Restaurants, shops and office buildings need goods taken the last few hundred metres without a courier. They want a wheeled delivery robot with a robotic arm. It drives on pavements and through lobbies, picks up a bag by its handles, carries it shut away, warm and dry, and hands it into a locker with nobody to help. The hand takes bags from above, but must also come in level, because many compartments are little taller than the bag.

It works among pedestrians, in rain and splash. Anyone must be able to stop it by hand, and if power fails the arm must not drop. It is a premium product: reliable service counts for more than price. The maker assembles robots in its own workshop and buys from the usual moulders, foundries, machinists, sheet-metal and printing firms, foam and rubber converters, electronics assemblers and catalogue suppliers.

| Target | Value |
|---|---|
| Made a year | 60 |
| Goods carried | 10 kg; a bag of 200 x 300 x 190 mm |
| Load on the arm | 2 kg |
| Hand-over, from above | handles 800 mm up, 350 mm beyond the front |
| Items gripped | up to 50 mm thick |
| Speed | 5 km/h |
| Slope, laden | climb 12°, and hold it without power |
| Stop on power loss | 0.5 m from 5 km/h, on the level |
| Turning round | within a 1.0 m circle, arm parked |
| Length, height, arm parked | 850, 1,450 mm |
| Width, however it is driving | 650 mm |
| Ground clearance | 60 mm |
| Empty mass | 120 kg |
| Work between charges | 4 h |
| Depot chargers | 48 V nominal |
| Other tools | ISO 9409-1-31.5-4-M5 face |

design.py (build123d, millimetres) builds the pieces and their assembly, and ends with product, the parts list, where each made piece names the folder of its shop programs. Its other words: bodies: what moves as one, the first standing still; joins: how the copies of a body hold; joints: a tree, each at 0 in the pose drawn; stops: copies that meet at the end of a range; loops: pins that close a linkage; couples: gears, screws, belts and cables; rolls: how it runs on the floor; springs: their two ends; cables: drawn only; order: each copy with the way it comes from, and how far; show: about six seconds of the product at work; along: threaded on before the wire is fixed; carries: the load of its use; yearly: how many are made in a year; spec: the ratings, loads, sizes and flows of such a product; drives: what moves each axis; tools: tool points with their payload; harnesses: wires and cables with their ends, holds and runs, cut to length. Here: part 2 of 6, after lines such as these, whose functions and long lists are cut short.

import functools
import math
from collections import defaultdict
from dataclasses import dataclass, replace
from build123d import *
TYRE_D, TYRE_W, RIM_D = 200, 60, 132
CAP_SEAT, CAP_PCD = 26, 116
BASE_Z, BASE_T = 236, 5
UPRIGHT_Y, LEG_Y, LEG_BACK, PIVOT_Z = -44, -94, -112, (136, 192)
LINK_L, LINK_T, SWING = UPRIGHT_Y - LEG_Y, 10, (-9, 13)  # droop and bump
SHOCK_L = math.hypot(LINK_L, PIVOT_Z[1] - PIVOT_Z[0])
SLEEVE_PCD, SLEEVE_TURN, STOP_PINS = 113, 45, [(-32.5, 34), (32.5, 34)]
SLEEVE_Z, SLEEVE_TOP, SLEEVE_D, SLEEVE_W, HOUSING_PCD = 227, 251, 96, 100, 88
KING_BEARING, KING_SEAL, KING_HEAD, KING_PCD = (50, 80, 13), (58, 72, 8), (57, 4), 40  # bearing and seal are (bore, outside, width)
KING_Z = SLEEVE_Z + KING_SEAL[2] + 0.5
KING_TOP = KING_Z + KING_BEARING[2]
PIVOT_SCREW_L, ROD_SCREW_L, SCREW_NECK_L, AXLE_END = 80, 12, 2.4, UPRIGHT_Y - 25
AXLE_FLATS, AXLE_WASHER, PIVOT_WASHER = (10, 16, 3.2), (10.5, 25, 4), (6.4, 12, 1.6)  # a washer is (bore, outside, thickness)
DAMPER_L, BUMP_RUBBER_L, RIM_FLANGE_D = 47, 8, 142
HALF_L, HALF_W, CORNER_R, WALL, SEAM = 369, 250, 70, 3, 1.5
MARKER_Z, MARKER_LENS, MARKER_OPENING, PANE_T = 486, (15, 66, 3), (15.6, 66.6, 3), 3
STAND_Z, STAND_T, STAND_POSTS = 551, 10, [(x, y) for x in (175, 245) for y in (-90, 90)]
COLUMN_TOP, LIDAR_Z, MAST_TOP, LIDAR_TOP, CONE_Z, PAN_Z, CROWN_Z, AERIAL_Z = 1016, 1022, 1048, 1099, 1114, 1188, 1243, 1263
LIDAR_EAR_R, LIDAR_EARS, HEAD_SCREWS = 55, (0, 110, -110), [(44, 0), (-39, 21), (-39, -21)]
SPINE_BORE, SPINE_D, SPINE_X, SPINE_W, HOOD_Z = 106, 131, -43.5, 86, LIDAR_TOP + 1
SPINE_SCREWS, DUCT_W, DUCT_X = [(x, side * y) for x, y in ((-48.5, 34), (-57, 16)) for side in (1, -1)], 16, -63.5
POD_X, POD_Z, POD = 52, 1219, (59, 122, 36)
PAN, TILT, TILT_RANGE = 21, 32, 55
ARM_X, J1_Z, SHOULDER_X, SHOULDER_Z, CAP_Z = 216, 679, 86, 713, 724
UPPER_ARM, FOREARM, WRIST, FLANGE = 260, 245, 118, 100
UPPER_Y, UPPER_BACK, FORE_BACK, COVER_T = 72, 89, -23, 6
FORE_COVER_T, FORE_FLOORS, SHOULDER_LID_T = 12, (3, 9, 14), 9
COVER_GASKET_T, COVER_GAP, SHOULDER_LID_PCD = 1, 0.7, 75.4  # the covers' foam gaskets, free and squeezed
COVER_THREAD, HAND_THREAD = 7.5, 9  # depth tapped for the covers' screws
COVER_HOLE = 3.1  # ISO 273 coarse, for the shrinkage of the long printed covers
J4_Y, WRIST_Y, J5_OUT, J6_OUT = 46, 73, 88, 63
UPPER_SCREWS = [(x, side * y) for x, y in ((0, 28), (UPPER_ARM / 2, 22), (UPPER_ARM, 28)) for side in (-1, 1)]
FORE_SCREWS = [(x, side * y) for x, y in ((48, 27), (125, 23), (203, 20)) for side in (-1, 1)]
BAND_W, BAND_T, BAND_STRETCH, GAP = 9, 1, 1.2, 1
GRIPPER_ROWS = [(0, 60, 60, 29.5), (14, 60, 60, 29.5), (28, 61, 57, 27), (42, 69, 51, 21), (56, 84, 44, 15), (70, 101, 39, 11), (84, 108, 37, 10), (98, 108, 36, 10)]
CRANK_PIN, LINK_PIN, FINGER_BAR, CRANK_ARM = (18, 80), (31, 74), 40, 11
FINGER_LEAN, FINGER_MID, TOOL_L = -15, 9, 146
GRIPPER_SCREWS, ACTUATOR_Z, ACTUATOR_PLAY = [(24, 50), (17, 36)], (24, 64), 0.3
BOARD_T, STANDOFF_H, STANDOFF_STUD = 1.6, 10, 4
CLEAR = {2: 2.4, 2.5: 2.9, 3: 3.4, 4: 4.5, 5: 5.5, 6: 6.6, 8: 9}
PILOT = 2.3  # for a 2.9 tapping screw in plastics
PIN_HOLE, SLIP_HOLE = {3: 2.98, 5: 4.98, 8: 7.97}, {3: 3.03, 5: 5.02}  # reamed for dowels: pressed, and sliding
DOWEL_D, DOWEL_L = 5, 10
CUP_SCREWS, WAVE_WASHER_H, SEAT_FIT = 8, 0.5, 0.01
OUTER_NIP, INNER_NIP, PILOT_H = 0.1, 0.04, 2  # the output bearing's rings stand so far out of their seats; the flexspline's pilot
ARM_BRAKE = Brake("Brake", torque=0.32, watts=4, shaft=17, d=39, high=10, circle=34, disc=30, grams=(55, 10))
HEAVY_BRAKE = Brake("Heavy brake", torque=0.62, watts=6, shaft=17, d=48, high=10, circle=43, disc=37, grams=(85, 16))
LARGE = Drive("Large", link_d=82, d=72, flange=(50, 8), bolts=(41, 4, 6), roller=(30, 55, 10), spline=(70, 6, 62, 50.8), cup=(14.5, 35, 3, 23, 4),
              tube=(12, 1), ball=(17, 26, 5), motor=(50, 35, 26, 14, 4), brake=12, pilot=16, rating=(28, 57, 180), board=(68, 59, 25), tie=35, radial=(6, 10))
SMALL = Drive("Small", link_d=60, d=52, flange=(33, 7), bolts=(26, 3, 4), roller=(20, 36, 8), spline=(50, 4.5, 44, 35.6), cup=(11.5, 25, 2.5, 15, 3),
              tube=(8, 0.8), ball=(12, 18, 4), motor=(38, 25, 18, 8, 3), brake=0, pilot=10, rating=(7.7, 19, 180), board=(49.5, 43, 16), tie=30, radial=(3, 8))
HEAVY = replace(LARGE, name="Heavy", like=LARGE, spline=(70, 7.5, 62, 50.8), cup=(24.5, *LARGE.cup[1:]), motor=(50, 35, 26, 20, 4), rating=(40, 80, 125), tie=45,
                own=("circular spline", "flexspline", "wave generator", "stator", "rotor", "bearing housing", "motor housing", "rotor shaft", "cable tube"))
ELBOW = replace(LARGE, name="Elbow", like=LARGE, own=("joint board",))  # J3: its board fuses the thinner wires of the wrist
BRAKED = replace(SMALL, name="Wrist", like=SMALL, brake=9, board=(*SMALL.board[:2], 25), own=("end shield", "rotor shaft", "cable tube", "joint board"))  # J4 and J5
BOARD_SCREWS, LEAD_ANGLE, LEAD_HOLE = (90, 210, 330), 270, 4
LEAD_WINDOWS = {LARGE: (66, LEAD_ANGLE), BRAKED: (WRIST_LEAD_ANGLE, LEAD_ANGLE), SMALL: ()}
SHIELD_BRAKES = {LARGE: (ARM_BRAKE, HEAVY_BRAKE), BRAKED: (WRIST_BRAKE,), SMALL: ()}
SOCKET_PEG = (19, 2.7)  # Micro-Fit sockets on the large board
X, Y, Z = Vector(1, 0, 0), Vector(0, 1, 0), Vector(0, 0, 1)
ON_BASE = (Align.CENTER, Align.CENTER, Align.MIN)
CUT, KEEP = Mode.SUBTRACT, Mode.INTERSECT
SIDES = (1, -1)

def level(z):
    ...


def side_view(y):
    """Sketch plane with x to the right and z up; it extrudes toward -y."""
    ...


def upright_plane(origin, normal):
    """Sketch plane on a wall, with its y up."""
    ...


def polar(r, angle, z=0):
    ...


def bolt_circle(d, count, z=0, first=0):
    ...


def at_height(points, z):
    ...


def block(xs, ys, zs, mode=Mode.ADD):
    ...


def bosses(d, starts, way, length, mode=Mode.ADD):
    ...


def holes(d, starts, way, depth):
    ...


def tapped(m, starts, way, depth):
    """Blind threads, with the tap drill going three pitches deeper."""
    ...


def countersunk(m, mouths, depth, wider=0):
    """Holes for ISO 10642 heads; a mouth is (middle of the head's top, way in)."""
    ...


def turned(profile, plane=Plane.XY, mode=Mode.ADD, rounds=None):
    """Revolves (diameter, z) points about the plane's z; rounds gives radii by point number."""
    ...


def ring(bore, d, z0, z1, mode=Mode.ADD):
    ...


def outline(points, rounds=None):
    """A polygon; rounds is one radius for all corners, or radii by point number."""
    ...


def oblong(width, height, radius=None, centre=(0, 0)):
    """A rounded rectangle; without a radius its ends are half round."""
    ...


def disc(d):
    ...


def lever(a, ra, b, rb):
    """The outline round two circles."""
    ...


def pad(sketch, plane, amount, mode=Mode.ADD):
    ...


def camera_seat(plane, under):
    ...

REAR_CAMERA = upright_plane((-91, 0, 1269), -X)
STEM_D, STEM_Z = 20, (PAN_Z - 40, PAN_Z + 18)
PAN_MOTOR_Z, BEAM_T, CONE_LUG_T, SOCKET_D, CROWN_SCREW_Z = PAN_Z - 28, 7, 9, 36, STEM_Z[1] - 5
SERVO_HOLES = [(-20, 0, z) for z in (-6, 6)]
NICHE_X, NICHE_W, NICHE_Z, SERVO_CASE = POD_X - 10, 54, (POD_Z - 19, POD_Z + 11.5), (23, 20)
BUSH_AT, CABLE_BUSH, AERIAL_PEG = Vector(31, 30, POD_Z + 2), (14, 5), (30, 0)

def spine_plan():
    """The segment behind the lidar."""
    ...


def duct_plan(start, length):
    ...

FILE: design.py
def make_lidar_base():
    with BuildPart() as base:
        for angle in LIDAR_EARS:
            pad(lever(polar(44, angle), 6, polar(LIDAR_EAR_R, angle), 3.2), level(LIDAR_Z), 3)
        ring(0, 100, LIDAR_Z, MAST_TOP - 1)
        ring(0, 60, MAST_TOP - 1, LIDAR_TOP - 7)
        turned([(0, LIDAR_TOP - 8), (97, LIDAR_TOP - 8), (97, LIDAR_TOP - 3), (104, LIDAR_TOP - 3), (104, LIDAR_TOP), (0, LIDAR_TOP)])
        holes(CLEAR[3], [polar(LIDAR_EAR_R, angle, LIDAR_Z) for angle in LIDAR_EARS], Z, 3)
    return base.part


def make_lidar_window():
    with BuildPart() as window:
        ring(97, 103, MAST_TOP - 1, LIDAR_TOP - 3)
    return window.part


def make_head_spine():
    """Carries the head past the lidar, with its cables in a groove."""
    with BuildPart() as spine:
        pad(spine_plan(), level(LIDAR_Z), HOOD_Z - LIDAR_Z)
        holes(SPINE_BORE, [(0, 0, LIDAR_Z)], Z, HOOD_Z - LIDAR_Z)
        pad(duct_plan(DUCT_X, 24), level(LIDAR_Z), HOOD_Z - LIDAR_Z, CUT)
        tapped(4, at_height(SPINE_SCREWS, LIDAR_Z), Z, 12)
        tapped(4, at_height(SPINE_SCREWS, HOOD_Z), -Z, 12)
    return spine.part


def make_lidar_hood():
    """Black ring on the spine, clear of the lidar; the head stands on it."""
    with BuildPart() as hood:
        with BuildSketch(level(HOOD_Z)):
            Circle(59)
            add(spine_plan())
            add(outline([(SPINE_X, -SPINE_W / 2), (-25, -53), (-25, 53), (SPINE_X, SPINE_W / 2)]))
            Circle(34, mode=CUT)
            add(duct_plan(-55, 40), mode=CUT)
        extrude(amount=CONE_Z - HOOD_Z)
        pad(duct_plan(DUCT_X, 24), level(HOOD_Z), 9, CUT)
        holes(3, at_height(HEAD_SCREWS, HOOD_Z), Z, CONE_Z - HOOD_Z)
        countersunk(4, [((x, y, CONE_Z), -Z) for x, y in SPINE_SCREWS], CONE_Z - HOOD_Z)
    return hood.part


def make_lidar_seal():
    """Wound round the lidar's foot, it shuts the top of the mast. It is drawn free, and squeezed to 8.5."""
    bore, thick, span = 96.5, 12, (MAST_TOP - 12, MAST_TOP - 2)
    with BuildPart() as tape:
        ring(bore, bore + 2 * thick, *span)
        block((-70, SPINE_X), (-70, 70), span, CUT)
        ring(bore, SPINE_BORE, *span)
    return tape.part


def make_head_cone():
    top = PAN_Z - GAP
    with BuildPart() as cone:
        ring(0, 112, PAN_MOTOR_Z - BEAM_T, PAN_MOTOR_Z)  # beam under the pan motor
        block((-30, 30), (-60, 60), (CONE_Z, top), KEEP)
        turned([(113, CONE_Z), (119, CONE_Z), (113, top), (107, top), (107, top + 2.2), (103, top + 2.2), (103, top - 1), (107.4, top - 5)])  # its lip runs in the turret's drip groove
        for x, y in HEAD_SCREWS:
            pad(lever((x, y), 5, Vector(x, y).normalized() * 52, 6), level(CONE_Z), CONE_LUG_T)
        holes(CLEAR[3], at_height(HEAD_SCREWS, CONE_Z) + bolt_circle(44, 4, PAN_MOTOR_Z - BEAM_T, 45), Z, CONE_LUG_T)
        ring(0, STEM_D + 7, STEM_Z[0] - 2, PAN_MOTOR_Z - 1)
        turned([(0, STEM_Z[0] - 2), (STEM_D + 1, STEM_Z[0] - 2), (STEM_D - 3, STEM_Z[0]), (STEM_D + 0.2, STEM_Z[0]), (STEM_D + 0.2, PAN_MOTOR_Z), (0, PAN_MOTOR_Z)], mode=CUT)
    return cone.part


def make_head_stem():
    """Holds the crown still through the pan motor's bore, and carries its cables."""
    with BuildPart() as stem:
        ring(STEM_D - 3, STEM_D, *STEM_Z)
    return stem.part


def make_pan_motor():
    with BuildPart() as case:
        ring(22, 60, 0, 22)
        holes(3, bolt_circle(44, 4, 0, 45), Z, 7)
        holes(30, [(0, 0, 10)], Z, 12)
    return case.part


def make_pan_rotor():
    with BuildPart() as rotor:
        turned([(22, 10.1), (29.9, 10.1), (29.9, 22.1), (56, 22.1), (56, 28), (22, 28)])
        holes(3, bolt_circle(44, 4, 28, 45), -Z, 5.5)
    return rotor.part


def make_turret():
    """Roofed, with a collar that rises inside the crown. The tilt servo stands in a walled niche that is open to the weather."""
    top, floor, seam, (sill, lintel) = CROWN_Z - GAP, PAN_Z + 3.5, Plane.XY.rotated((0, 0, 180)), NICHE_Z
    outside, half = [(113, PAN_Z), (109, top)], NICHE_W / 2
    with BuildPart() as turret:
        block((NICHE_X - 5, 70), (-half - 2, half + 2), (sill - 3, lintel + 2))  # walls of the niche
        bosses(CABLE_BUSH[0] + 5, [BUSH_AT], X, 30)
        turned([(0, PAN_Z), (111, PAN_Z), (107, top), (0, top)], seam, KEEP)
        turned([(24, PAN_Z), *outside, (73, top), (73, top + 7), (69, top + 7), (69, top - 2.5), (103, top - 2.5), (107, floor), (28, floor), (28, floor + 3.5), (24, floor + 3.5)], seam)
        ring(101.4, 108.6, PAN_Z, PAN_Z + 2, CUT)  # drip groove
        holes(CLEAR[3], bolt_circle(44, 4, PAN_Z, 45), Z, 4)
        block((POD_X - 25, NICHE_X), (-15.5, -11.5), (floor, POD_Z + 11))  # rib for the tilt servo
        holes(CLEAR[2.5], [(POD_X + x, -11.5, POD_Z + z) for x, _, z in SERVO_HOLES], -Y, 4)
        pad(outline([(NICHE_X, sill + 1), (70, sill - 1), (70, lintel), (NICHE_X, lintel)]), side_view(half), NICHE_W, CUT)
        for start, play in ((NICHE_X - 5, 0.3), (NICHE_X - WALL, 1)):  # the servo passes the wall in its seal
            pad(oblong(SERVO_CASE[0] + 2 * play, SERVO_CASE[1] + 2 * play, play), upright_plane((start, 0, POD_Z), X), 5, CUT)
        holes(CABLE_BUSH[0], [BUSH_AT], X, 30)  # way of the camera's cable and its plug
        holes(CLEAR[4], [polar(45, 180 - PAN, CROWN_SCREW_Z)], polar(1, 180 - PAN), 15)  # for the key of the crown's screw
        for end in SIDES:  # the floor's drains
            pad(oblong(7, 2.5), upright_plane((end * 50, 0, floor + 1.1), X * end), 10, CUT)
    return turret.part


def make_servo_seal():
    """Wound round the servo's case; drawn free."""
    with BuildPart() as tape:
        pad(oblong(SERVO_CASE[0] + 3, SERVO_CASE[1] + 3, 1.5), Plane.XY, WALL)
        Box(*SERVO_CASE, 3 * WALL, mode=CUT)
    return tape.part


def make_tilt_servo():
    with BuildPart() as case:
        pad(oblong(34, 20, 3, (-7.5, 0)), side_view(11.5), 23)
        holes(8, [(0, -12, 0)], Y, 24)
        holes(2.5, [(x, -11.5, z) for x, _, z in SERVO_HOLES], Y, 8)
    return case.part


def make_tilt_horn():
    with BuildPart() as horn:
        turned([(0, -14.5), (16, -14.5), (16, -11.6), (7.9, -11.6), (7.9, 11.6), (16, 11.6), (16, 14.5), (0, 14.5)], Plane.XZ)
        for side in SIDES:
            block((-9, 9), (side * 12.5, side * 15), (5, 9), CUT)  # flats that drive the pod
            block((-9, 9), (side * 12.5, side * 15), (-9, -5), CUT)
            holes(3, [(0, side * 14.5, 0)], -Y * side, 7)
    return horn.part


def make_camera_pod():
    """Built level, about its tilt axis."""
    length, width, height = POD
    with BuildPart() as pod:
        pad(oblong(width, height), upright_plane((-height / 2, 0, 0), X), length + height / 2)
        fillet(pod.edges().group_by(Axis.X)[-1], 5)
        block((-height, length), (1 - width / 2, width / 2 - 1), (-height, height), KEEP)  # a flat along each side
        pad(oblong(160, height + 1, None, (80 - height / 2 + 1, 0)), side_view(70), 140, KEEP)
        for tilt in (-2, 18, 38, TILT_RANGE + 2):  # clears the turret at every tilt
            with Locations(Rot(0, -tilt, 0) * Pos(-POD_X, 0, 0) * Rot(0, 0, 180)):
                Cylinder(57.5, 140, mode=CUT)
        pad(lever((0, 0), 8.5, (12, 0), 8.5), side_view(18.5), 37)  # cheeks on the servo's horn
        block((-20, 15), (-12.5, 12.5), (-20, 14), CUT)
        block((-20, 8.5), (-14.6, 14.6), (-5.1, 5.1), CUT)
        pad(oblong(91, 26), upright_plane((length - 26, 0, 0), X), 30, CUT)
        pad(oblong(16, 20, 4), upright_plane((-20, 33, 0), X), 60, CUT)
        for side in SIDES:
            holes(CLEAR[3], [(0, side * 14, 0)], Y * side, 6)
            holes(7, [(0, side * 18.5, 0)], Y * side, 50)
            holes(12.2, [(0, side * (width / 2 - 4), 0)], Y * side, 10)
            holes(CLEAR[3], [(length - 30, side * 19, -6)], X, 5)
            holes(6.5, [(-10, side * 19, -6)], X, length - 20)
    return pod.part


def make_pod_plug():
    with BuildPart() as plug:
        Cylinder(6, PANE_T, align=ON_BASE)
    return plug.part


def make_depth_camera():
    with BuildPart() as camera:
        pad(oblong(90, 25), upright_plane((POD[0] - 26, 0, 0), X), 25)
        fillet(camera.edges().group_by(Axis.X)[-1], 1.5)
        holes(3, [(POD[0] - 26, side * 19, -6) for side in SIDES], X, 6)
        holes(9, [(POD[0] - 1, y, 0) for y in (-32, -17, 4, 32)], -X, 0.5)
    return camera.part


def make_crown():
    """Ring under the aerial, with the rear camera's hood."""
    hood = [(-91, 1290), (-91, 1248), (-61, 1214), (-57.5, 1214), (-56, CROWN_Z + 0.5), (-44, CROWN_Z + 0.5), (-44, 1293)]
    with BuildPart() as crown:
        pad(outline(hood, {0: 3, 1: 8}), side_view(25), 50)
        holes(101, [(0, 0, AERIAL_Z)], Z, 40)
        ring(0, 106, CROWN_Z, AERIAL_Z)
        holes(76, [(0, 0, CROWN_Z)], Z, 13)
        pad(disc(66) - disc(63) - oblong(40, 45, 1, (-30, 0)), level(CROWN_Z - 11), 24)  # keeps the leads' slack off the turning turret
        block((-88, -53), (-22.5, 22.5), (CROWN_Z + 7, 1287), CUT)
        block((-76, -20), (-22.5, 22.5), (CROWN_Z - 3, AERIAL_Z - 3), CUT)
        block((-76, -34), (-22.5, 22.5), (CROWN_Z, 1285), CUT)
        camera_seat(REAR_CAMERA, 1)
        turned([(STEM_D + 0.2, STEM_Z[1] - 10), (SOCKET_D, STEM_Z[1] - 10), (SOCKET_D, STEM_Z[1] + 2), (STEM_D, STEM_Z[1] + 2), (STEM_D - 3, STEM_Z[1]), (STEM_D + 0.2, STEM_Z[1])])  # socket on the stem
        block((0, 20), (-3, 3), (STEM_Z[1] - 10, STEM_Z[1] + 2), CUT)  # passes the turret's cables
        bosses(8, [polar(15, angle, STEM_Z[1] - 4) for angle in (140, 220, 290)], Z, CROWN_Z + 18 - STEM_Z[1])
        holes(5, [(-SOCKET_D / 2, 0, CROWN_SCREW_Z)], X, 9)
        holes(CLEAR[8], [(0, 0, CROWN_Z)], Z, 20)
        turned([(0, 0), (4.8, 0), (4.8, 3), (3.6, 4), (0, 4)], Plane((*AERIAL_PEG, AERIAL_Z)))  # clocks the aerial's ports over the slot
    return crown.part


def make_aerial_base():
    with BuildPart() as base:
        ring(0, 99, 0, 20)
        holes(8, [(0, 0, 0)], Z, 15)
        holes(5, [(*AERIAL_PEG, 0)], Z, 5)
        holes(6, [polar(50, 10, 8)], -polar(1, 10), 2)  # its vent screw
        bosses(4.5, [polar(49.3, 10, 8)], -polar(1, 10), 2)
    return base.part


def make_aerial_sealant():
    """Round the aerial's foot, and over the arch where the camera's hood meets it."""
    with BuildPart() as arch:
        turned([(99, 0), (101, 0), (101, 29), (98.4, 29), (99, 20)])
        block((-60, 0), (-25, 25), (0, 30), KEEP)
        block((-60, 0), (-22.5, 22.5), (0, 22), CUT)
    with BuildPart() as bead:
        turned([(99, 0), (103, 0), (99, 2)])
        block((-60, 0), (-25, 25), (0, 2), CUT)
        add(arch.part)
    return bead.part


def make_aerial_dome():
    with BuildPart() as dome:
        turned([(0, 20), (99, 20), (98, 35), (0, 36)], rounds={2: 5})
    return dome.part


# ---------------------------------------------------------------- Joint module


def radial_mouths(j, plane):
    """The countersunk screws that hold a module in its link, under the band."""
    spots = bolt_circle(j.link_d - 2 * BAND_T - 0.5, j.radial[0], j.radial_z, 30)
    axis = plane.from_local_coords((0, 0, j.radial_z))
    return [(plane.from_local_coords(spot), (axis - plane.from_local_coords(spot)).normalized()) for spot in spots]


def module_seat(j, plane, depth):
    """The bore, shoulder and band recess of the link that holds a module."""
    turned([(0, j.mouth_z), (j.d + 1, j.mouth_z), (j.d, j.mouth_z + 0.5), (j.d, j.end_z), (j.board[0] + 1, j.end_z), (j.board[0] + 1, depth), (0, depth)], plane, CUT)
    band = j.link_d - 2 * BAND_T
    turned([(band, j.mouth_z), (j.link_d + 0.2, j.mouth_z), (j.link_d + 0.2, j.mouth_z + BAND_W), (band, j.mouth_z + BAND_W)], plane, CUT)
    countersunk(3, radial_mouths(j, plane), 6)


def output_bolts(j, z):
    return bolt_circle(j.bolts[0], j.bolts[2], z, 45 * (j.bolts[2] == 4))


def output_seat(j, plane, floor):
    """The recess, pilot and bolt holes of the link that a module turns."""
    turned([(0, -floor), (j.tube[0] + 4, -floor), (j.tube[0] + 4, 0), (j.flange[0], 0), (j.flange[0], 1), (j.d + 2, 1), (j.d + 2, j.mouth_z), (0, j.mouth_z)], plane, CUT)
    holes(CLEAR[j.bolts[1]], [plane.from_local_coords(spot) for spot in output_bolts(j, 0)], -plane.z_dir, floor)


def make_output_flange(j):
    """The bearing is pressed on its hub; the flexspline, centred by the pilot, clamps it there."""
    (d, t), hub, tube, pilot, face = j.flange, j.roller[0] + SEAT_FIT, j.tube[0] + 0.05, j.pilot - SEAT_FIT, j.boss_z - INNER_NIP
    with BuildPart() as flange:
        turned([(tube + 1, 0), (d - 0.8, 0), (d - 0.04, 0.4), (d - 0.04, t), (hub + 5, t), (hub + 5, j.roller_z), (hub, j.roller_z), (hub, face - 0.4), (hub - 0.8, face),
                (pilot, face), (pilot, face + PILOT_H - 0.3), (pilot - 0.6, face + PILOT_H), (tube, face + PILOT_H), (tube, 0.5)])
        holes(j.bolts[1], output_bolts(j, 0), Z, j.roller_z)
        tapped(j.cup[4], bolt_circle(j.cup[3], CUP_SCREWS, face), -Z, 2.5 * j.cup[4])
    return flange.part


def make_cable_tube(j):
    with BuildPart() as tube:
        ring(j.tube[0] - 2 * j.tube[1], j.tube[0], 4, j.ring_z + 4)
    return tube.part


def make_bearing_retainer(j):
    z, seal = j.roller_z - 3, j.flange[0] + 4
    with BuildPart() as retainer:
        turned([(seal, z), (j.d - 1, z), (j.d - 0.1, z + 0.5), (j.d - 0.1, z + 3), (j.flange[0] + 0.6, z + 3), (j.flange[0] + 0.6, z + 2), (seal, z + 2)])
        holes(CLEAR[3], bolt_circle(j.spline[2], 6, z), Z, 3)
    return retainer.part


def make_lip_seal(j):
    z, d = j.roller_z - 3, j.flange[0]
    with BuildPart() as seal:
        turned([(d + 1.5, z), (d + 4.15, z), (d + 4.15, z + 2), (d + 1.5, z + 2), (d - 0.3, z + 1.2), (d - 0.3, z + 0.8)])
    return seal.part


def make_bearing_housing(j):
    d, seat, room, face, end = j.d - 0.04, j.roller[1], j.spline[3] + 1.6, j.roller_z + OUTER_NIP, j.spline_z + 2
    with BuildPart() as housing:
        turned([(seat + 0.6, face), (d, face), (d, end), (j.spline[0], end), (j.spline[0], j.spline_z), (room, j.spline_z), (room, j.boss_z + 1.2),
                (seat - 4, j.boss_z + 1.2), (seat - 4, j.boss_z), (seat, j.boss_z), (seat, face + 0.3)])
        holes(CLEAR[3], bolt_circle(j.spline[2], 6, j.roller_z), Z, j.spline_z - j.roller_z)
        for mouth, way in radial_mouths(j, Plane.XY):
            holes(3, [mouth], way, (j.link_d - room) / 2)
    return housing.part


def make_roller_outer_ring(size, z):
    bore, d, width = size
    with BuildPart() as race:
        ring((bore + d) / 2 + 0.1, d, z, z + width)
        chamfer(race.edges().filter_by(GeomType.CIRCLE).group_by(SortBy.RADIUS)[-1], 0.5)
    return race.part


def make_roller_inner_ring(size, z):
    bore, d, width = size
    with BuildPart() as race:
        ring(bore, (bore + d) / 2, z, z + width)
        chamfer(race.edges().filter_by(GeomType.CIRCLE).group_by(SortBy.RADIUS)[0], 0.5)
    return race.part


def make_circular_spline(j):
    with BuildPart() as spline:
        ring(j.spline[3] + 0.1, j.spline[0] - 0.02, j.spline_z, j.motor_z)
        chamfer(spline.edges().filter_by(GeomType.CIRCLE).group_by(SortBy.RADIUS)[-1], 0.5)
        holes(CLEAR[3], bolt_circle(j.spline[2], 6, j.spline_z), Z, j.spline[1])
    return spline.part


def make_flexspline(j):
    _, boss, thick, circle, m = j.cup
    d, web = j.spline[3] - 0.2, j.boss_z + thick
    with BuildPart() as cup:
        turned([(j.pilot, j.boss_z), (boss, j.boss_z), (boss, web - 0.5), (d, web - 0.5), (d, j.motor_z), (d - 1.2, j.motor_z), (d - 1.2, web), (j.pilot, web)])
        holes(CLEAR[m], bolt_circle(circle, CUP_SCREWS, j.boss_z), Z, thick)
    return cup.part


def make_wave_generator(j):
    d = j.spline[3] - 1.6
    with BuildPart() as plug:
        ring(j.ball[0] - 1, d, j.spline_z, j.motor_z)
        chamfer(plug.edges().filter_by(GeomType.CIRCLE), 0.4)
        ring(d - 7, d - 2.5, j.motor_z - 1, j.motor_z, CUT)  # between the races of its thin bearing
    return plug.part


def make_motor_housing(j):
    d, z, stator, seat = j.d - 0.04, j.motor_z, j.motor[0] + 0.04, j.ball[1]
    with BuildPart() as housing:
        turned([(j.spline[0], z - 2), (d, z - 2), (d, j.end_z - 0.3), (d - 0.6, j.end_z), (stator + 0.6, j.end_z), (stator, j.end_z - 0.3), (stator, j.stack_z), (j.motor[0] - 2, j.stack_z),
                (j.motor[0] - 2, j.winding_z - 0.5), (seat + 0.6, j.winding_z - 0.5), (seat, j.winding_z - 0.8), (seat, j.front_z), (seat - 2, j.front_z), (seat - 2, z + 0.5),
                (j.spline[3] + 1.6, z + 0.5), (j.spline[3] + 1.6, z), (j.spline[0], z)])
        tapped(3, bolt_circle(j.spline[2], 6, z), Z, 9)
        tapped(2.5, [polar(j.board[1] / 2, angle, j.end_z) for angle in BOARD_SCREWS], -Z, 7.5)
    return housing.part


def make_stator(j):
    d, gap, _, stack, winding = j.motor
    with BuildPart() as stator:
        ring(gap, d, j.stack_z, j.stack_z + stack)
        chamfer(stator.edges().filter_by(GeomType.CIRCLE).group_by(SortBy.RADIUS)[-1], 0.4)
        with BuildSketch(level(j.winding_z)):
            with PolarLocations((d + gap) / 4 - 0.4, 12):
                RectangleRounded((d - gap) / 2 - 2.4, gap * 0.23, 1)
        extrude(amount=stack + 2 * winding)
    return stator.part


def make_rotor(j):
    _, gap, bore, stack, _ = j.motor
    with BuildPart() as rotor:
        ring(bore, gap - 1.2, j.stack_z - 1, j.stack_z + stack + 1)
        chamfer(rotor.edges().filter_by(GeomType.CIRCLE), 0.4)
    return rotor.part


def make_rotor_shaft(j):
    """Hollow, with ground bearing seats; wave generator, magnets and brake hub are bonded on with retaining compound."""
    bore, nose, seat, body, end = j.tube[0] + 1, j.ball[0] - 1.04, j.ball[0] + SEAT_FIT, j.motor[2] - 0.04, j.ring_z + 1.5
    front, collar = j.front_z + j.ball[2], j.stack_z - 1
    with BuildPart() as shaft:
        turned([(bore, j.spline_z), (nose - 0.6, j.spline_z), (nose, j.spline_z + 0.3), (nose, j.motor_z), (seat - 0.4, j.motor_z), (seat, j.motor_z + 0.3), (seat, front), (seat + 2, front),
                (seat + 2, front + 0.6), (body + 2, front + 0.6), (body + 2, collar), (body, collar), (body, j.rear_z - 0.9), (body - 0.6, j.rear_z - 0.6), (seat + 2, j.rear_z - 0.6),
                (seat + 2, j.rear_z), (seat, j.rear_z), (seat, end - 0.3), (seat - 0.6, end), (bore, end)])
    return shaft.part


def make_ball_outer_ring(j):
    bore, d, width = j.ball
    with BuildPart() as race:
        ring(bore + 2.95, d, 0, width)
        chamfer(race.edges().filter_by(GeomType.CIRCLE).group_by(SortBy.RADIUS)[-1], 0.3)
    return race.part


def make_ball_inner_ring(j):
    bore, _, width = j.ball
    with BuildPart() as race:
        ring(bore, bore + 2.9, 0, width)
        chamfer(race.edges().filter_by(GeomType.CIRCLE).group_by(SortBy.RADIUS)[0], 0.3)
    return race.part


def make_wave_washer(j):
    """Preloads the rotor's bearings; drawn flat, at its working height."""
    with BuildPart() as washer:
        ring(sum(j.ball[:2]) / 2, j.ball[1] - 0.4, 0, WAVE_WASHER_H)
    return washer.part


def make_end_shield(j):
    """Carries the rear bearing, the brake and the board, and screens the board from the motor."""
    seat, spigot, z, room, nose = j.ball[1], j.motor[0], j.end_z, j.board[1] - 5.5, j.rear_z + WAVE_WASHER_H
    with BuildPart() as shield:
        turned([(seat + 0.6, nose), (seat + 4, nose), (seat + 4, z - 1.5), (spigot - 0.6, z - 1.5), (spigot, z - 1.2), (spigot, z), (j.board[0], z), (j.board[0], j.board_z),
                (room, j.board_z), (room, j.floor_z), (seat - 2, j.floor_z), (seat - 2, z + 1), (seat, z + 1), (seat, nose + 0.3)])
        holes(CLEAR[2.5], [polar(j.board[1] / 2, angle, z) for angle in BOARD_SCREWS], Z, j.board_z - z)
        holes(LEAD_HOLE, [polar(j.lead_r, LEAD_ANGLE, z - 1.5)], Z, 3.3)
        for brake in SHIELD_BRAKES[j]:
            holes(2, bolt_circle(brake.circle, 2, z - 1.5), Z, 3.3)
        for angle in LEAD_WINDOWS[j]:  # to guide the leads into the board
            holes(j.window_d, [polar(j.board[0] / 2, angle, j.window_z)], -polar(1, angle), 9)
    return shield.part


def make_brake_body(b):
    bore, room = b.shaft + 5, b.disc + 0.4
    with BuildPart() as brake:
        turned([(bore, 0), (b.d, 0), (b.d, b.high), (bore, b.high), (bore, 3.6), (room, 3.6), (room, 1.4), (bore, 1.4)])
        holes(CLEAR[2], bolt_circle(b.circle, 2), Z, b.high)
        holes(4.2, bolt_circle(b.circle, 2, b.high - 1), Z, 1)
        for side in SIDES if b is HEAVY_BRAKE else ():  # notches for the leads
            block((-6, 6), (side * ARM_BRAKE.d / 2, side * b.d), (0, b.high), CUT)
    return brake.part


def make_brake_disc(b):
    bore, hub, d = b.shaft + 0.05, b.shaft + 4, b.disc
    with BuildPart() as rotor:
        turned([(bore, 0.5), (hub, 0.5), (hub, 1.5), (d, 1.5), (d, 3.5), (hub, 3.5), (hub, b.high - 1), (bore, b.high - 1)])
    return rotor.part


def make_motor_magnet(j):
    bore, z = j.ball[0] + 0.05, j.ring_z
    with BuildPart() as magnet:
        turned([(bore, z), (bore + 14, z), (bore + 14, z + 4), (bore + 8, z + 4), (bore + 8, z + 1.5), (bore, z + 1.5)])
    return magnet.part


def make_output_magnet(j):
    with BuildPart() as magnet:
        ring(j.tube[0] + 0.05, j.ball[0] + 6, j.ring_z + 2, j.ring_z + 4)
    return magnet.part

def make_joint_board(j):
    with BuildPart() as board:
        ring(j.tube[0] - 1, j.board[0], 0, BOARD_T)
        holes(2.7, [polar(j.board[1] / 2, angle) for angle in BOARD_SCREWS], Z, BOARD_T)
        if j.large:
            pegged = (-1,) if j is ELBOW else SIDES  # the elbow's onward socket is surface-mounted
            holes(3, [(side * SOCKET_PEG[0], SOCKET_PEG[1], 0) for side in pegged], Z, BOARD_T)
    return board.part


def make_band(j):
    """Rubber ring, stretched over the screws that hold a module."""
    with BuildPart() as band:
        ring(j.band_bore, j.link_d, j.mouth_z, j.mouth_z + BAND_W)
    return band.part


# ---------------------------------------------------------------- Arm links

BIG_R, SMALL_R = LARGE.link_d / 2, SMALL.link_d / 2
BIG_FLOOR, SMALL_FLOOR, BASE_PCD = 5, 3, 56
J1_PLANE = Plane((0, 0, J1_Z), x_dir=X, z_dir=-Z)
J2_PLANE = Plane((SHOULDER_X, UPPER_Y, SHOULDER_Z), x_dir=X, z_dir=-Y)
UPPER_PLANES = [Plane((x, 0, UPPER_Y), x_dir=X, z_dir=-Z) for x in (0, UPPER_ARM)]
J3_PLANE = UPPER_PLANES[0]
J4_PLANE = Plane((FOREARM, 0, J4_Y), x_dir=X, z_dir=-Z)
J4_OUTPUT = Plane((0, 0, J4_Y), x_dir=X, z_dir=-Z)
J5_PLANE = Plane((J5_OUT, 0, WRIST_Y), x_dir=-Y, z_dir=-X)
J5_OUTPUT = Plane((J5_OUT - WRIST, 0, 0), x_dir=-Y, z_dir=-X)
J6_PLANE = Plane((0, 0, -J6_OUT), x_dir=X, z_dir=Z)
SHOULDER_STEP, SHOULDER_LUGS = 43, [(-33, 0), (35, 8)]
SHOULDER_WAY = (12, [(SHOULDER_STEP - 4, -15, CAP_Z + 7)], polar(1, -35), 34)  # cable way to J2: diameter, start, way, length
BASE_FLOOR = 14
WRIST_LUGS, HAND_SCREWS, HAND_TOP, HAND_FLAT, HAND_SILL = [(0, -22), (0, 22)], [(2, -14), (2, 14)], 41, 20, -21
SHOULDER_POCKET, WRIST_POCKET = (56, 62, 22), (50, 37, 10)
J5_DEPTH = BRAKED.board_z + 5.5
TOOL_PCD, TOOL_PIN_ANGLE, TOOL_RIM, TOOL_T, TOOL_SPIGOT = 31.5, 45, 2, 12, 50
HUB_SCREWS = [(polar(SMALL_R + 0.3, angle, 7.5), -polar(1, angle)) for angle in range(20, 360, 90)]
HUB_WALL = SMALL_R + 0.3 - TOOL_SPIGOT / 2


def make_arm_base():
    j, low = LARGE, J1_Z - STAND_Z
    with BuildPart() as base:
        turned([(30, j.mouth_z), (j.link_d, j.mouth_z), (j.link_d, low - 1), (j.link_d - 2, low), (30, low)], J1_PLANE)
        module_seat(j, J1_PLANE, low - BASE_FLOOR)
        holes(CLEAR[6], bolt_circle(BASE_PCD, 4, STAND_Z, 45), Z, BASE_FLOOR)
        holes(SLIP_HOLE[DOWEL_D], bolt_circle(BASE_PCD, 2, STAND_Z), Z, BASE_FLOOR)
    return base.part


def shoulder_plan():
    """The J1 barrel, a waist, and the length of the J2 barrel."""
    with BuildSketch() as plan:
        Circle(BIG_R)
        with Locations((SHOULDER_X / 2, 0)):
            Rectangle(SHOULDER_X, 60)
        with Locations((SHOULDER_X + 1, 1.5)):
            Rectangle(2 * BIG_R + 2, 2 * BIG_R + 3)
        fillet([v for v in plan.vertices() if abs(abs(v.Y) - 30) < 0.01], 8.5)
    return plan.sketch


def make_shoulder():
    low, top, bottom = J1_Z - LARGE.mouth_z + GAP, SHOULDER_Z + BIG_R, SHOULDER_Z - BIG_R
    with BuildPart() as shoulder:
        with BuildSketch(side_view(60)):
            with BuildLine():
                Polyline((SHOULDER_X, top), (SHOULDER_STEP, top - 7), (SHOULDER_STEP, CAP_Z), (-50, CAP_Z), (-50, bottom), (SHOULDER_X, bottom))
                ThreePointArc((SHOULDER_X, bottom), (SHOULDER_X + BIG_R, SHOULDER_Z), (SHOULDER_X, top))
            make_face()
        extrude(amount=120, dir=-Y)
        pad(shoulder_plan(), level(low), 100, KEEP)
        ring(0, LARGE.link_d, low, bottom)
        bosses(LARGE.link_d - BAND_T, [(SHOULDER_X, UPPER_Y - LARGE.mouth_z, SHOULDER_Z)], -Y, BAND_W + 1)
        output_seat(LARGE, J1_PLANE, BIG_FLOOR)
        pad(oblong(*SHOULDER_POCKET), level(J1_Z + BIG_FLOOR), 60, CUT)
        module_seat(HEAVY, J2_PLANE, 130)
        holes(*SHOULDER_WAY)
        tapped(2.5, at_height(SHOULDER_LUGS, CAP_Z), -Z, 7)
        tapped(2.5, [(SHOULDER_X + side * SHOULDER_LID_PCD / 2, -BIG_R, SHOULDER_Z) for side in SIDES], Y, 7)
    return shoulder.part


def cap_arch():
    return outline([(-30, 0), (30, 0), (30, 21.5), (-30, 21.5)], {2: 5, 3: 5})


def make_shoulder_cap():
    with BuildPart() as cap:
        turned([(0, 0), (LARGE.link_d, 0), (LARGE.link_d, 22), (0, 22)], Plane.XY.rotated((0, 0, 180)), rounds={2: 14})
        pad(cap_arch(), Plane.YZ, SHOULDER_STEP - COVER_GAP)
        turned([(0, 0), (77, 0), (77, 19.5), (0, 19.5)], mode=CUT, rounds={2: 11.5})
        block((0, SHOULDER_STEP), (-27.5, 27.5), (0, 18), CUT)
        bosses(8, at_height(SHOULDER_LUGS, 0), Z, 19)
        holes(CLEAR[2.5], at_height(SHOULDER_LUGS, 0), Z, 3)
        holes(5.2, at_height(SHOULDER_LUGS, 3), Z, 25)
    return cap.part


def make_shoulder_lid():
    with BuildPart() as lid:
        turned([(0, SHOULDER_LID_T - 2), (65, SHOULDER_LID_T - 2), (65, -2), (68.4, -2), (68.4, 0), (LARGE.link_d, 0), (LARGE.link_d, SHOULDER_LID_T), (0, SHOULDER_LID_T)], rounds={6: 5})
        holes(CLEAR[2.5], bolt_circle(SHOULDER_LID_PCD, 2), Z, 3)
        holes(5.2, bolt_circle(SHOULDER_LID_PCD, 2, 3), Z, SHOULDER_LID_T)
    return lid.part


def scoop(x0, x1, z0, z1, depth, crown):
    """Takes a long, crowned hollow out of a link's inner face, between two barrels; depth is signed along z."""
    a, b = Vector(x0, 0, z0), Vector(x1, 0, z1)
    half, up = (b - a).length / 2, (b - a).normalized().cross(Y) * math.copysign(1, depth)
    radius = (half**2 + depth**2) / (2 * abs(depth))
    centre = (a + b) / 2 - up * (radius - abs(depth))
    with BuildSketch(Plane(centre, x_dir=-up, z_dir=Y.cross(up))) as section:
        with BuildLine():
            ThreePointArc((radius + crown, -45), (radius, 0), (radius + crown, 45))
            Polyline((radius + crown, 45), (0, 45), (0, -45), (radius + crown, -45))
        make_face()
    revolve(section.sketch, Axis(centre, Y), mode=CUT)


def lugged(room, screws):
    """A pocket's outline, with a lug from the wall to each cover screw."""
    with BuildSketch() as pocket:
        add(room)
        for x, y in screws:
            add(oblong(9, 49, None, (x, y + math.copysign(20, y))), mode=CUT)
        offset(amount=-5.5, kind=Kind.INTERSECTION)
        offset(amount=5.5)
    return pocket.sketch


def upper_arm_pocket():
    return lugged(lever((0, 0), BIG_R - 3, (UPPER_ARM, 0), BIG_R - 3), UPPER_SCREWS)


def forearm_pocket():
    return lugged(lever((0, 0), BIG_R - 4, (FOREARM, 0), SMALL_R - 3.5), FORE_SCREWS)


def make_upper_arm():
    face = UPPER_Y - LARGE.mouth_z + GAP
    with BuildPart() as arm:
        pad(lever((0, 0), BIG_R + 1, (UPPER_ARM, 0), BIG_R + 1), level(face), UPPER_BACK - face)
        scoop(BIG_R + 3, UPPER_ARM - BIG_R - 3, face, face, 9, 10)
        pad(upper_arm_pocket(), level(UPPER_Y + BIG_FLOOR), 20, CUT)
        for x in (82, UPPER_ARM - 82):
            pad(oblong(78, 50, 8, (x, 0)), level(UPPER_Y - 3), 20, CUT)
        for plane in UPPER_PLANES:
            output_seat(LARGE, plane, BIG_FLOOR)
        tapped(2.5, at_height(UPPER_SCREWS, UPPER_BACK), -Z, COVER_THREAD)
    return arm.part


def link_cover(length, r0, r1, screws, thick):
    with BuildPart() as cover:
        pad(lever((0, 0), r0, (length, 0), r1), Plane.XY, thick)
        fillet(cover.edges().group_by(Axis.Z)[-1], 4.5)
        pad(lever((0, 0), r0 - 3.5, (length, 0), r1 - 3.5), Plane.XY, thick - 2, CUT)
        bosses(9, at_height(screws, 0), Z, thick - 1)
        holes(COVER_HOLE, at_height(screws, 0), Z, 3)
        holes(5.2, at_height(screws, 3), Z, thick)
    return cover.part


def make_upper_arm_cover():
    return link_cover(UPPER_ARM, BIG_R, BIG_R, UPPER_SCREWS, COVER_T)


def make_forearm_cover():
    return link_cover(FOREARM, BIG_R - 0.5, SMALL_R - 0.5, FORE_SCREWS, FORE_COVER_T)


def make_forearm():
    elbow, wrist = UPPER_Y - LARGE.mouth_z - BAND_W, J4_Y - SMALL.mouth_z - BAND_W
    with BuildPart() as arm:
        pad(lever((0, 0), BIG_R, (FOREARM, 0), SMALL_R), level(FORE_BACK), elbow - FORE_BACK)
        block((FOREARM / 2, FOREARM + 50), (-50, 50), (wrist, elbow), CUT)
        scoop(BIG_R + 2, FOREARM - SMALL_R - 2, elbow, wrist, -16, 14)
        bosses(LARGE.link_d - BAND_T, [(0, 0, elbow)], Z, BAND_W)
        bosses(SMALL.link_d - BAND_T, [(FOREARM, 0, wrist)], Z, BAND_W)
        pad(forearm_pocket(), level(FORE_BACK), FORE_FLOORS[0] - FORE_BACK, CUT)
        for room, floor in zip((oblong(186, 34, 11, (103, 0)), oblong(92, 44, 11, (56, 0))), FORE_FLOORS[1:]):  # the floor steps up under the scoop
            pad(room, level(FORE_FLOORS[0]), floor - FORE_FLOORS[0], CUT)
        module_seat(LARGE, J3_PLANE, 100)
        module_seat(SMALL, J4_PLANE, 100)
        tapped(2.5, at_height(FORE_SCREWS, FORE_BACK), Z, COVER_THREAD)
    return arm.part


def make_wrist_housing():
    """The J4 barrel, drawn out into the neck that holds J5. A wall of 2.75 parts J5's bore from J4's output recess."""
    low, mouth = WRIST_Y - SMALL_R, J5_OUT - SMALL.mouth_z
    with BuildPart() as wrist:
        pad(lever((0, 0), SMALL_R + 0.5, (100, 0), SMALL_R + 0.5), level(low - 0.5), SMALL.link_d + 1)
        turned([(0, -40), (90, -40), (90, 2), (SMALL.link_d, 42), (SMALL.link_d, mouth), (0, mouth)], Plane((0, 0, WRIST_Y), x_dir=Y, z_dir=X), KEEP, {3: 40})
        ring(0, SMALL.link_d, J4_Y - SMALL.mouth_z + GAP, WRIST_Y)
        output_seat(SMALL, J4_OUTPUT, SMALL_FLOOR)
        pad(oblong(*WRIST_POCKET), level(J4_Y + SMALL_FLOOR), SMALL.link_d, CUT)
        module_seat(BRAKED, J5_PLANE, J5_DEPTH)
        tapped(2.5, at_height(WRIST_LUGS, WRIST_Y + SMALL_R + 0.5), -Z, 7)
    return wrist.part


def make_wrist_cap():
    with BuildPart() as cap:
        turned([(0, 4.5), (34, 4.5), (36, 0), (SMALL.link_d + 1, 0), (SMALL.link_d, 3), (40, 7), (0, 7)], rounds={4: 2, 5: 25})
        holes(CLEAR[2.5], at_height(WRIST_LUGS, 0), Z, 3)
        holes(5.2, at_height(WRIST_LUGS, 3), Z, 5)
    return cap.part


@functools.cache
def hand_form():
    """The J6 barrel with its stub toward J5, blended into each other."""
    r = SMALL_R
    tee = [(r, -90), (r, 90), (-r, 90), (-r, r), (-90, r), (-90, -r), (-r, -r), (-r, -90)]
    with BuildPart() as form:
        pad(outline(tee, {3: 6.5, 6: 6.5}), side_view(r), 2 * r)
        rims = form.edges().group_by(Axis.Y)
        fillet([e for e in rims[0] + rims[-1] if max(abs(e.center().X), abs(e.center().Z)) < 89], r - 0.5)
        block((J5_OUT - WRIST - SMALL.mouth_z + GAP, 40), (-40, 40), (SMALL.mouth_z + BAND_W - J6_OUT, HAND_TOP), KEEP)
    return form.part


def make_hand_housing():
    with BuildPart() as hand:
        add(hand_form())
        bosses(SMALL.link_d - BAND_T, [(0, 0, SMALL.mouth_z - J6_OUT)], Z, BAND_W)
        block((HAND_FLAT, 40), (-40, 40), (HAND_SILL, 50), CUT)
        module_seat(SMALL, J6_PLANE, J6_OUT + 26)
        output_seat(SMALL, J5_OUTPUT, SMALL_FLOOR)
        holes(34, [(J5_OUT - WRIST + SMALL_FLOOR, 0, 0)], X, 60)
        tapped(2.5, at_height(HAND_SCREWS, HAND_TOP), -Z, HAND_THREAD)
    return hand.part


def make_hand_cover():
    """Dark cover on the side and the end of the J6 barrel."""
    with BuildPart() as cover:
        turned([(0, HAND_SILL + COVER_GAP), (SMALL.link_d + 0.6, HAND_SILL + COVER_GAP), (SMALL.link_d + 0.6, HAND_TOP + 3.5), (0, HAND_TOP + 3.5)], Plane.XY.rotated((0, 0, 180)), rounds={2: 3})
        block((-40, HAND_FLAT + COVER_GAP), (-40, 40), (-30, HAND_TOP), CUT)
        holes(55, [(0, 0, HAND_SILL)], Z, 54)
        holes(CLEAR[2.5], at_height(HAND_SCREWS, HAND_TOP), Z, 2)
        holes(5.2, at_height(HAND_SCREWS, HAND_TOP + 2), Z, 3)
    return cover.part


def cover_gasket(land, opening, screws=()):
    """Drawn free; it also seals the holes of its cover's screws."""
    with BuildPart() as gasket:
        pad(land, Plane.XY, COVER_GASKET_T)
        pad(opening, Plane.XY, COVER_GASKET_T, CUT)
        if screws:
            holes(CLEAR[2.5], screws, Z, COVER_GASKET_T)
    return gasket.part


def make_shoulder_cap_gasket():
    length = SHOULDER_STEP - COVER_GASKET_T
    return cover_gasket(disc(LARGE.link_d) + outline([(0, -30), (length, -30), (length, 30), (0, 30)]), oblong(*SHOULDER_POCKET), at_height(SHOULDER_LUGS, 0))


def make_shoulder_step_gasket():
    return cover_gasket(cap_arch() + Pos(0, COVER_GAP) * cap_arch(), oblong(54, 34, 3))


def make_shoulder_lid_gasket():
    return cover_gasket(disc(LARGE.link_d), disc(LARGE.board[0] + 1), bolt_circle(SHOULDER_LID_PCD, 2))


def make_upper_arm_gasket():
    return cover_gasket(lever((0, 0), BIG_R, (UPPER_ARM, 0), BIG_R), upper_arm_pocket(), at_height(UPPER_SCREWS, 0))


def make_forearm_gasket():
    return cover_gasket(lever((0, 0), BIG_R - 0.5, (FOREARM, 0), SMALL_R - 0.5), forearm_pocket(), at_height(FORE_SCREWS, 0))


def make_wrist_gasket():
    return cover_gasket(disc(SMALL.link_d + 1), oblong(*WRIST_POCKET), at_height(WRIST_LUGS, 0))


def make_hand_gasket():
    low = HAND_SILL + COVER_GASKET_T
    return cover_gasket(outline([(-22, low), (22, low), (22, HAND_TOP), (-22, HAND_TOP)]), oblong(35, 60, 3))


def make_hand_sill_gasket():
    return cover_gasket(disc(SMALL.link_d) & oblong(20, 60, 1, (HAND_FLAT + 10, 0)), disc(SMALL.d + 0.6))


def tool_pin(z=0):
    return polar(TOOL_PCD / 2, TOOL_PIN_ANGLE, z)


def make_tool_hub():
    """The bright cup on J6; z runs from the tool's face back to the joint."""
    j, out = SMALL, FLANGE - J6_OUT
    end, floor = out + j.mouth_z - GAP, out - SMALL_FLOOR
    with BuildPart() as hub:
        turned([(TOOL_SPIGOT + 1, TOOL_RIM), (j.link_d, TOOL_RIM), (j.link_d, end - 12), (j.link_d - 2 * BAND_T, end - 12), (j.link_d - 2 * BAND_T, end), (0, end), (0, floor),
                (TOOL_SPIGOT, floor), (TOOL_SPIGOT, TOOL_RIM + 0.5)])
        output_seat(j, level(out), SMALL_FLOOR)
        countersunk(3, HUB_SCREWS, 6)
    return hub.part


def make_tool_flange():
    """Its face is ISO 9409-1-31.5-4-M5: four M5, the 20 H7 centring bore and the 5 H7 pin hole."""
    d, spigot = SMALL.link_d, TOOL_SPIGOT - 0.04
    with BuildPart() as flange:
        turned([(21, 0), (d - 1, 0), (d, 0.5), (d, TOOL_RIM), (spigot, TOOL_RIM), (spigot, TOOL_T - 0.5), (spigot - 1, TOOL_T), (20, TOOL_T), (20, 0.5)])
        holes(5, bolt_circle(TOOL_PCD, 4), Z, TOOL_T)
        holes(DOWEL_D, [tool_pin()], Z, TOOL_T)
        for mouth, way in HUB_SCREWS:
            tapped(3, [mouth + way * HUB_WALL], way, 6)
    return flange.part


def make_flange_ring():
    end = FLANGE - J6_OUT + SMALL.mouth_z - GAP
    with BuildPart() as band:
        ring(SMALL.link_d - 2 * BAND_T, SMALL.link_d, end - 12, end - 6)
    return band.part


# ---------------------------------------------------------------- Gripper

SENSOR_OUT, SENSOR_R, SENSOR_Z, SENSOR_TILT, SENSOR_WAY_Z = polar(1, 125), 51, 28, 14, 22
SENSOR = Plane(SENSOR_OUT * SENSOR_R + Z * SENSOR_Z, x_dir=SENSOR_OUT, z_dir=Z).location * Rot(0, -SENSOR_TILT, 0)
NECK_Z, ADAPTER_PIN, PIN_DEPTH = 8, polar(TOOL_PCD / 2, -TOOL_PIN_ANGLE), 4
PIN_SEATS, PIN_SEAT_L = [(side * x, 6.5, z) for x, z in (CRANK_PIN, LINK_PIN) for side in SIDES], 7
NECK_SCREWS = [(polar(30.3, angle, NECK_Z), -polar(1, angle)) for angle in (45, 135)]
FINGER_TIP, HOOK_T, HOOK_REACH, PAD_L, SCREW_SEAT = 32, 4, 6, 20, 5
CRANK_TIP = (-CRANK_ARM * math.cos(math.radians(FINGER_MID)), -CRANK_ARM * math.sin(math.radians(FINGER_MID)))
CROSSHEAD_Z = CRANK_PIN[1] + CRANK_ARM * math.sin(math.radians(FINGER_LEAN - FINGER_MID))
HEEL = (LINK_PIN[0] - CRANK_PIN[0], LINK_PIN[1] - CRANK_PIN[1])


def make_gripper_adapter():
    with BuildPart() as adapter:
        turned([(7, -4), (19, -4), (19.96, -3.5), (19.96, 0), (49.9, 0), (49.9, 13.5), (49, 14), (13, 14), (13, BOARD_T - 4), (7, BOARD_T - 4)])
        holes(CLEAR[5], bolt_circle(TOOL_PCD, 4), Z, 14)
        turned([(0, 0), (PIN_HOLE[DOWEL_D], 0), (PIN_HOLE[DOWEL_D], PIN_DEPTH + 0.4), (0, PIN_DEPTH + 1.9)], Plane(ADAPTER_PIN), CUT)
        holes(9.5, bolt_circle(TOOL_PCD, 4, 8), Z, 6)
        for angle in range(45, 360, 90):
            tapped(3, [polar(25, angle, NECK_Z)], -polar(1, angle), 6)
    return adapter.part


def gripper_form(grow=0):
    with BuildPart() as form:
        loft([(level(z) * oblong(width + 2 * grow, thick + 2 * grow, r + grow)).face() for z, width, thick, r in GRIPPER_ROWS])
    return form.part


def make_gripper_half():
    """Two alike close round the adapter, the actuator and the linkage. The pivot pins slide into both, and lie captive between them."""
    with BuildPart() as room:  # hollows beside the actuator's bed
        add(gripper_form(-WALL))
        block((-60, 60), (-5, 30), (17, 64), KEEP)
        block((-11, 11), (-5, 30), (17, 64), CUT)
        bosses(10, [(side * x, -5, z) for x, z in GRIPPER_SCREWS for side in SIDES], Y, 35, CUT)
    with BuildPart() as half:
        add(gripper_form())
        add(room.part, mode=CUT)
        pad(outline([(-56, 0), (56, 0), (56, 76), (44, 93), (0, 98), (-44, 93), (-56, 76)], {3: 22, 4: 150, 5: 22}), side_view(40), 40, KEEP)
        holes(50, [(0, 0, 0)], Z, 14)
        pad(oblong(30, 16, 3.2, (0, 15)), side_view(9), 9, CUT)
        pad(oblong(10, 16, 3.2, (0, 22)), side_view(5), 5, CUT)
        pad(oblong(16 + ACTUATOR_PLAY, ACTUATOR_Z[1] - ACTUATOR_Z[0] + ACTUATOR_PLAY, 3.1, (0, sum(ACTUATOR_Z) / 2)), side_view(7.05), 8, CUT)
        pad(oblong(8, 16, 3.2, (0, 66)), side_view(4), 4, CUT)
        pad(outline([(-37, 67), (37, 67), (60, 100), (-60, 100)], {0: 5, 1: 5}), side_view(6.5), 7, CUT)
        for seat in PIN_SEATS:
            turned([(0, 0), (SLIP_HOLE[3], 0), (SLIP_HOLE[3], PIN_SEAT_L), (0, PIN_SEAT_L + 0.9)], Plane(seat, z_dir=Y), CUT)
        holes(PILOT, [(-x, 0, z) for x, z in GRIPPER_SCREWS], Y, 9)
        holes(CLEAR[3], [(x, 0, z) for x, z in GRIPPER_SCREWS], Y, SCREW_SEAT)
        holes(6, [(x, SCREW_SEAT, z) for x, z in GRIPPER_SCREWS], Y, 30)
        countersunk(3, NECK_SCREWS, 6)
        holes(6, [SENSOR_OUT * 8 + Z * SENSOR_WAY_Z], SENSOR_OUT, 25)  # way of the range sensor's lead; in the other half it lets water out
    return half.part


def make_sensor_hood():
    """Holds the range sensor out from the gripper's neck: it looks past the housing's broad side, at the tool axis 85 mm beyond the fingertips."""
    middle, sensor = Plane((0, 0, 0), x_dir=SENSOR_OUT, z_dir=SENSOR_OUT.cross(Z)), Plane(SENSOR)
    with BuildPart() as hood:
        pad(outline([(24, 17), (61, 17), (54, 42), (24, 42)], {1: 2}), middle.offset(-8), 16)
        split(bisect_by=sensor.offset(8), keep=Keep.BOTTOM)
        add(gripper_form(0.2), mode=CUT)
        holes(8.2, [sensor.origin], sensor.z_dir, 8)
        pad(outline([(20, 19), (56, 19), (53.5, 29), (46, 29), (40, 25), (20, 25)]), middle.offset(-2.8), 5.6, CUT)
    return hood.part


def make_range_sensor():
    with BuildPart() as sensor:
        Cylinder(4, 10, align=ON_BASE)
    return sensor.part


def make_finger_actuator():
    with BuildPart() as case:
        pad(oblong(16, ACTUATOR_Z[1] - ACTUATOR_Z[0], 3.2, (0, sum(ACTUATOR_Z) / 2)), side_view(7), 14)
        holes(6, [(0, 0, ACTUATOR_Z[1])], -Z, 22)
    return case.part


def make_actuator_rod():
    with BuildPart() as rod:
        turned([(0, 44), (5.94, 44), (5.94, CROSSHEAD_Z - 7), (3, CROSSHEAD_Z - 7), (3, CROSSHEAD_Z - 1), (0, CROSSHEAD_Z - 1)])
    return rod.part


def make_crosshead():
    with BuildPart() as head:
        pad(oblong(23, 11.5, 1, (0, -1.25)), level(-3), 6)
        for side in SIDES:
            pad(oblong(12, 3.1, None, (side * 10.5, 0)), level(-3), 6, CUT)
        holes(3, [(0, -7, 0)], Y, 12)
    return head.part


def make_finger_crank():
    with BuildPart() as crank:
        pad(lever((0, 0), 4.2, (0, FINGER_BAR), 4), Plane.XY, 3)
        pad(lever((0, 0), 4.2, CRANK_TIP, 3.6), Plane.XY, 3)
        holes(SLIP_HOLE[3], [(0, 0, 0)], Z, 3)
        holes(PIN_HOLE[3], [(0, FINGER_BAR, 0), (*CRANK_TIP, 0)], Z, 3)
    return crank.part


def make_finger_link():
    with BuildPart() as link:
        pad(lever((0, 0), 4, (0, FINGER_BAR), 4), Plane.XY, 3)
        holes(SLIP_HOLE[3], [(0, 0, 0)], Z, 3)
        holes(PIN_HOLE[3], [(0, FINGER_BAR, 0)], Z, 3)
    return link.part


def make_finger():
    """About its crank pin, with y along the tool. The hooks of the two tips pass each other, and close under a bag's handle."""
    hook = FINGER_TIP - HOOK_T
    with BuildPart() as finger:
        pad(lever((0, 0), 4, HEEL, 4), level(-3), 6)
        pad(outline([(-4, 0), (HEEL[0] + 3.9, HEEL[1]), (13, 8), (-4, 8)]), level(-3), 6)
        pad(outline([(-4, 6), (13.5, 6), (9, 16), (3, FINGER_TIP), (-4, FINGER_TIP)], {2: 10, 3: 3}), level(-8), 16)
        block((-5, 10), (hook - 0.5, FINGER_TIP), (-8, 0.4), CUT)
        pad(outline([(-4, hook), (-4 - HOOK_REACH, hook), (-4 - HOOK_REACH, hook + 1.5), (-6, FINGER_TIP), (-4, FINGER_TIP)]), level(0.4), 7.6)
        holes(3.2, [(0, 0, -3), (*HEEL, -3)], Z, 6)
    return finger.part


def make_finger_pad():
    with BuildPart() as rubber:
        pad(oblong(15, PAD_L, 2), Plane.XY, 1.5)
    return rubber.part


# ---------------------------------------------------------------- Wheel: z along the axle, outboard


def make_tyre():
    """Vulcanised on the rim by the motor's maker, round a dovetail rib."""
    half, blocks = TYRE_W / 2, 60
    with BuildPart() as tyre:
        side = [(RIM_FLANGE_D, 8), (RIM_D, 5), (RIM_D, half - 6), (150, half), (184, half), (TYRE_D - 3, half - 11), (TYRE_D, 9), (TYRE_D - 6, 8.5), (TYRE_D - 6, 6), (TYRE_D, 5.5)]
        turned(side + [(d, -z) for d, z in side[::-1]], rounds={3: 20, 4: 12, 15: 12, 16: 20})
        with Locations(*[Rot(0, 0, (k + 0.25 * way) * 360 / blocks) * Pos(TYRE_D / 2 - 0.5, 0, way * 22) * Rot(way * 18, -way * 22, 0) for k in range(blocks) for way in SIDES]):
            Box(8, 2.5, 24, mode=CUT)
    return tyre.part


def make_hub_rotor():
    """Rim, magnet ring, brake disc and both side covers of the hub motor."""
    with BuildPart() as rotor:
        turned([(20.1, -33), (70, -33), (106, -24), (RIM_D, -24), (RIM_D, -5), (RIM_FLANGE_D, -8), (RIM_FLANGE_D, 8), (RIM_D, 5), (RIM_D, CAP_SEAT + 2), (127, CAP_SEAT + 2), (127, CAP_SEAT), (0, CAP_SEAT),
                (0, 23), (20.1, 23), (20.1, 16.1), (42, 16.1), (42, 13.2), (66, 13.2), (66, 22), (108, 22), (108, -19), (42, -25), (42, -16.1), (20.1, -16.1)], rounds={1: 30})
        holes(3, bolt_circle(CAP_PCD, 6, CAP_SEAT), -Z, 8)
        bosses(6, bolt_circle(CAP_PCD + 3, 6, -24), -Z, 2)
    return rotor.part


def make_hub_stator():
    """Stator and spring-applied brake on their hollow axle, with flats and an M10 x 1 end."""
    with BuildPart() as stator:
        turned([(0, UPRIGHT_Y + 8), (20, UPRIGHT_Y + 8), (20, -16), (30, -16), (30, -3), (70, -3), (70, -15), (106.5, -15), (106.5, 15), (70, 15), (70, 3), (66, 3), (66, 13), (30, 13), (30, 16), (20, 16), (20, 22), (0, 22)])
        pad(oblong(*AXLE_FLATS), level(UPRIGHT_Y - 7), 15)
        ring(0, 10, AXLE_END, UPRIGHT_Y - 7)
    return stator.part


def make_hub_cap():
    z = CAP_SEAT
    with BuildPart() as cap:
        turned([(0, z + 13), (62, z + 13), (76, z + 16), (102, z), (126, z), (126, z + 3), (108, z + 3), (100, z + 11), (84, z + 19), (80, z + 19), (79, z + 18), (77, z + 18), (76, z + 19), (72, z + 19), (60, z + 16), (0, z + 17)], rounds={7: 20})
        holes(CLEAR[3], bolt_circle(CAP_PCD, 6, z), Z, 3)
    return cap.part


# ---------------------------------------------------------------- Corner: steering yoke and sprung parallelogram

STEER_MOTOR_Z = KING_TOP + KING_HEAD[1] - LARGE.boss_z  # motor and reducer are those of the arm's large joints
HOUSING_TOP, TIE_SEAT = STEER_MOTOR_Z + LARGE.spline_z, STEER_MOTOR_Z + LARGE.spline_z - 4
LEG_SCREWS, LEG_SCREW_SINK = [(-19, LEG_BACK + 7), (19, LEG_BACK + 7)], 3.5
BUSH_D, BUSH_FLANGE, SHOCK_EYE, CLIP_Z, YOKE_TIE_Y = 10, 1, 25.6, 152, -75
SHOCK_TRAVEL = [math.hypot(LINK_L * math.cos(math.radians(a)), PIVOT_Z[1] - PIVOT_Z[0] - LINK_L * math.sin(math.radians(a))) - SHOCK_L for a in SWING[::-1]]


def housing_screws(z):
    return bolt_circle(HOUSING_PCD, 8, z, 22.5)


def make_steering_sleeve():
    """Holds the kingpin's bearing, which goes in from above: toward the wheel it has no joint but the seal."""
    seal, seat = KING_SEAL[1], KING_BEARING[1]
    with BuildPart() as sleeve:
        pad(oblong(SLEEVE_W, SLEEVE_W, 10), level(SLEEVE_Z), BASE_Z - SLEEVE_Z)
        ring(0, SLEEVE_D, BASE_Z, SLEEVE_TOP)
        turned([(0, SLEEVE_Z), (seal + 1, SLEEVE_Z), (seal, SLEEVE_Z + 0.5), (seal, KING_Z), (seat, KING_Z), (seat, SLEEVE_TOP - 0.5), (seat + 1, SLEEVE_TOP), (0, SLEEVE_TOP)], mode=CUT)
        tapped(4, housing_screws(SLEEVE_TOP), -Z, 11)
        holes(6, bolt_circle(SLEEVE_PCD, 4, SLEEVE_Z, SLEEVE_TURN), Z, BASE_Z - SLEEVE_Z)
        holes(PIN_HOLE[8], at_height(STOP_PINS, SLEEVE_Z), Z, SLEEVE_TOP - SLEEVE_Z)
    return sleeve.part
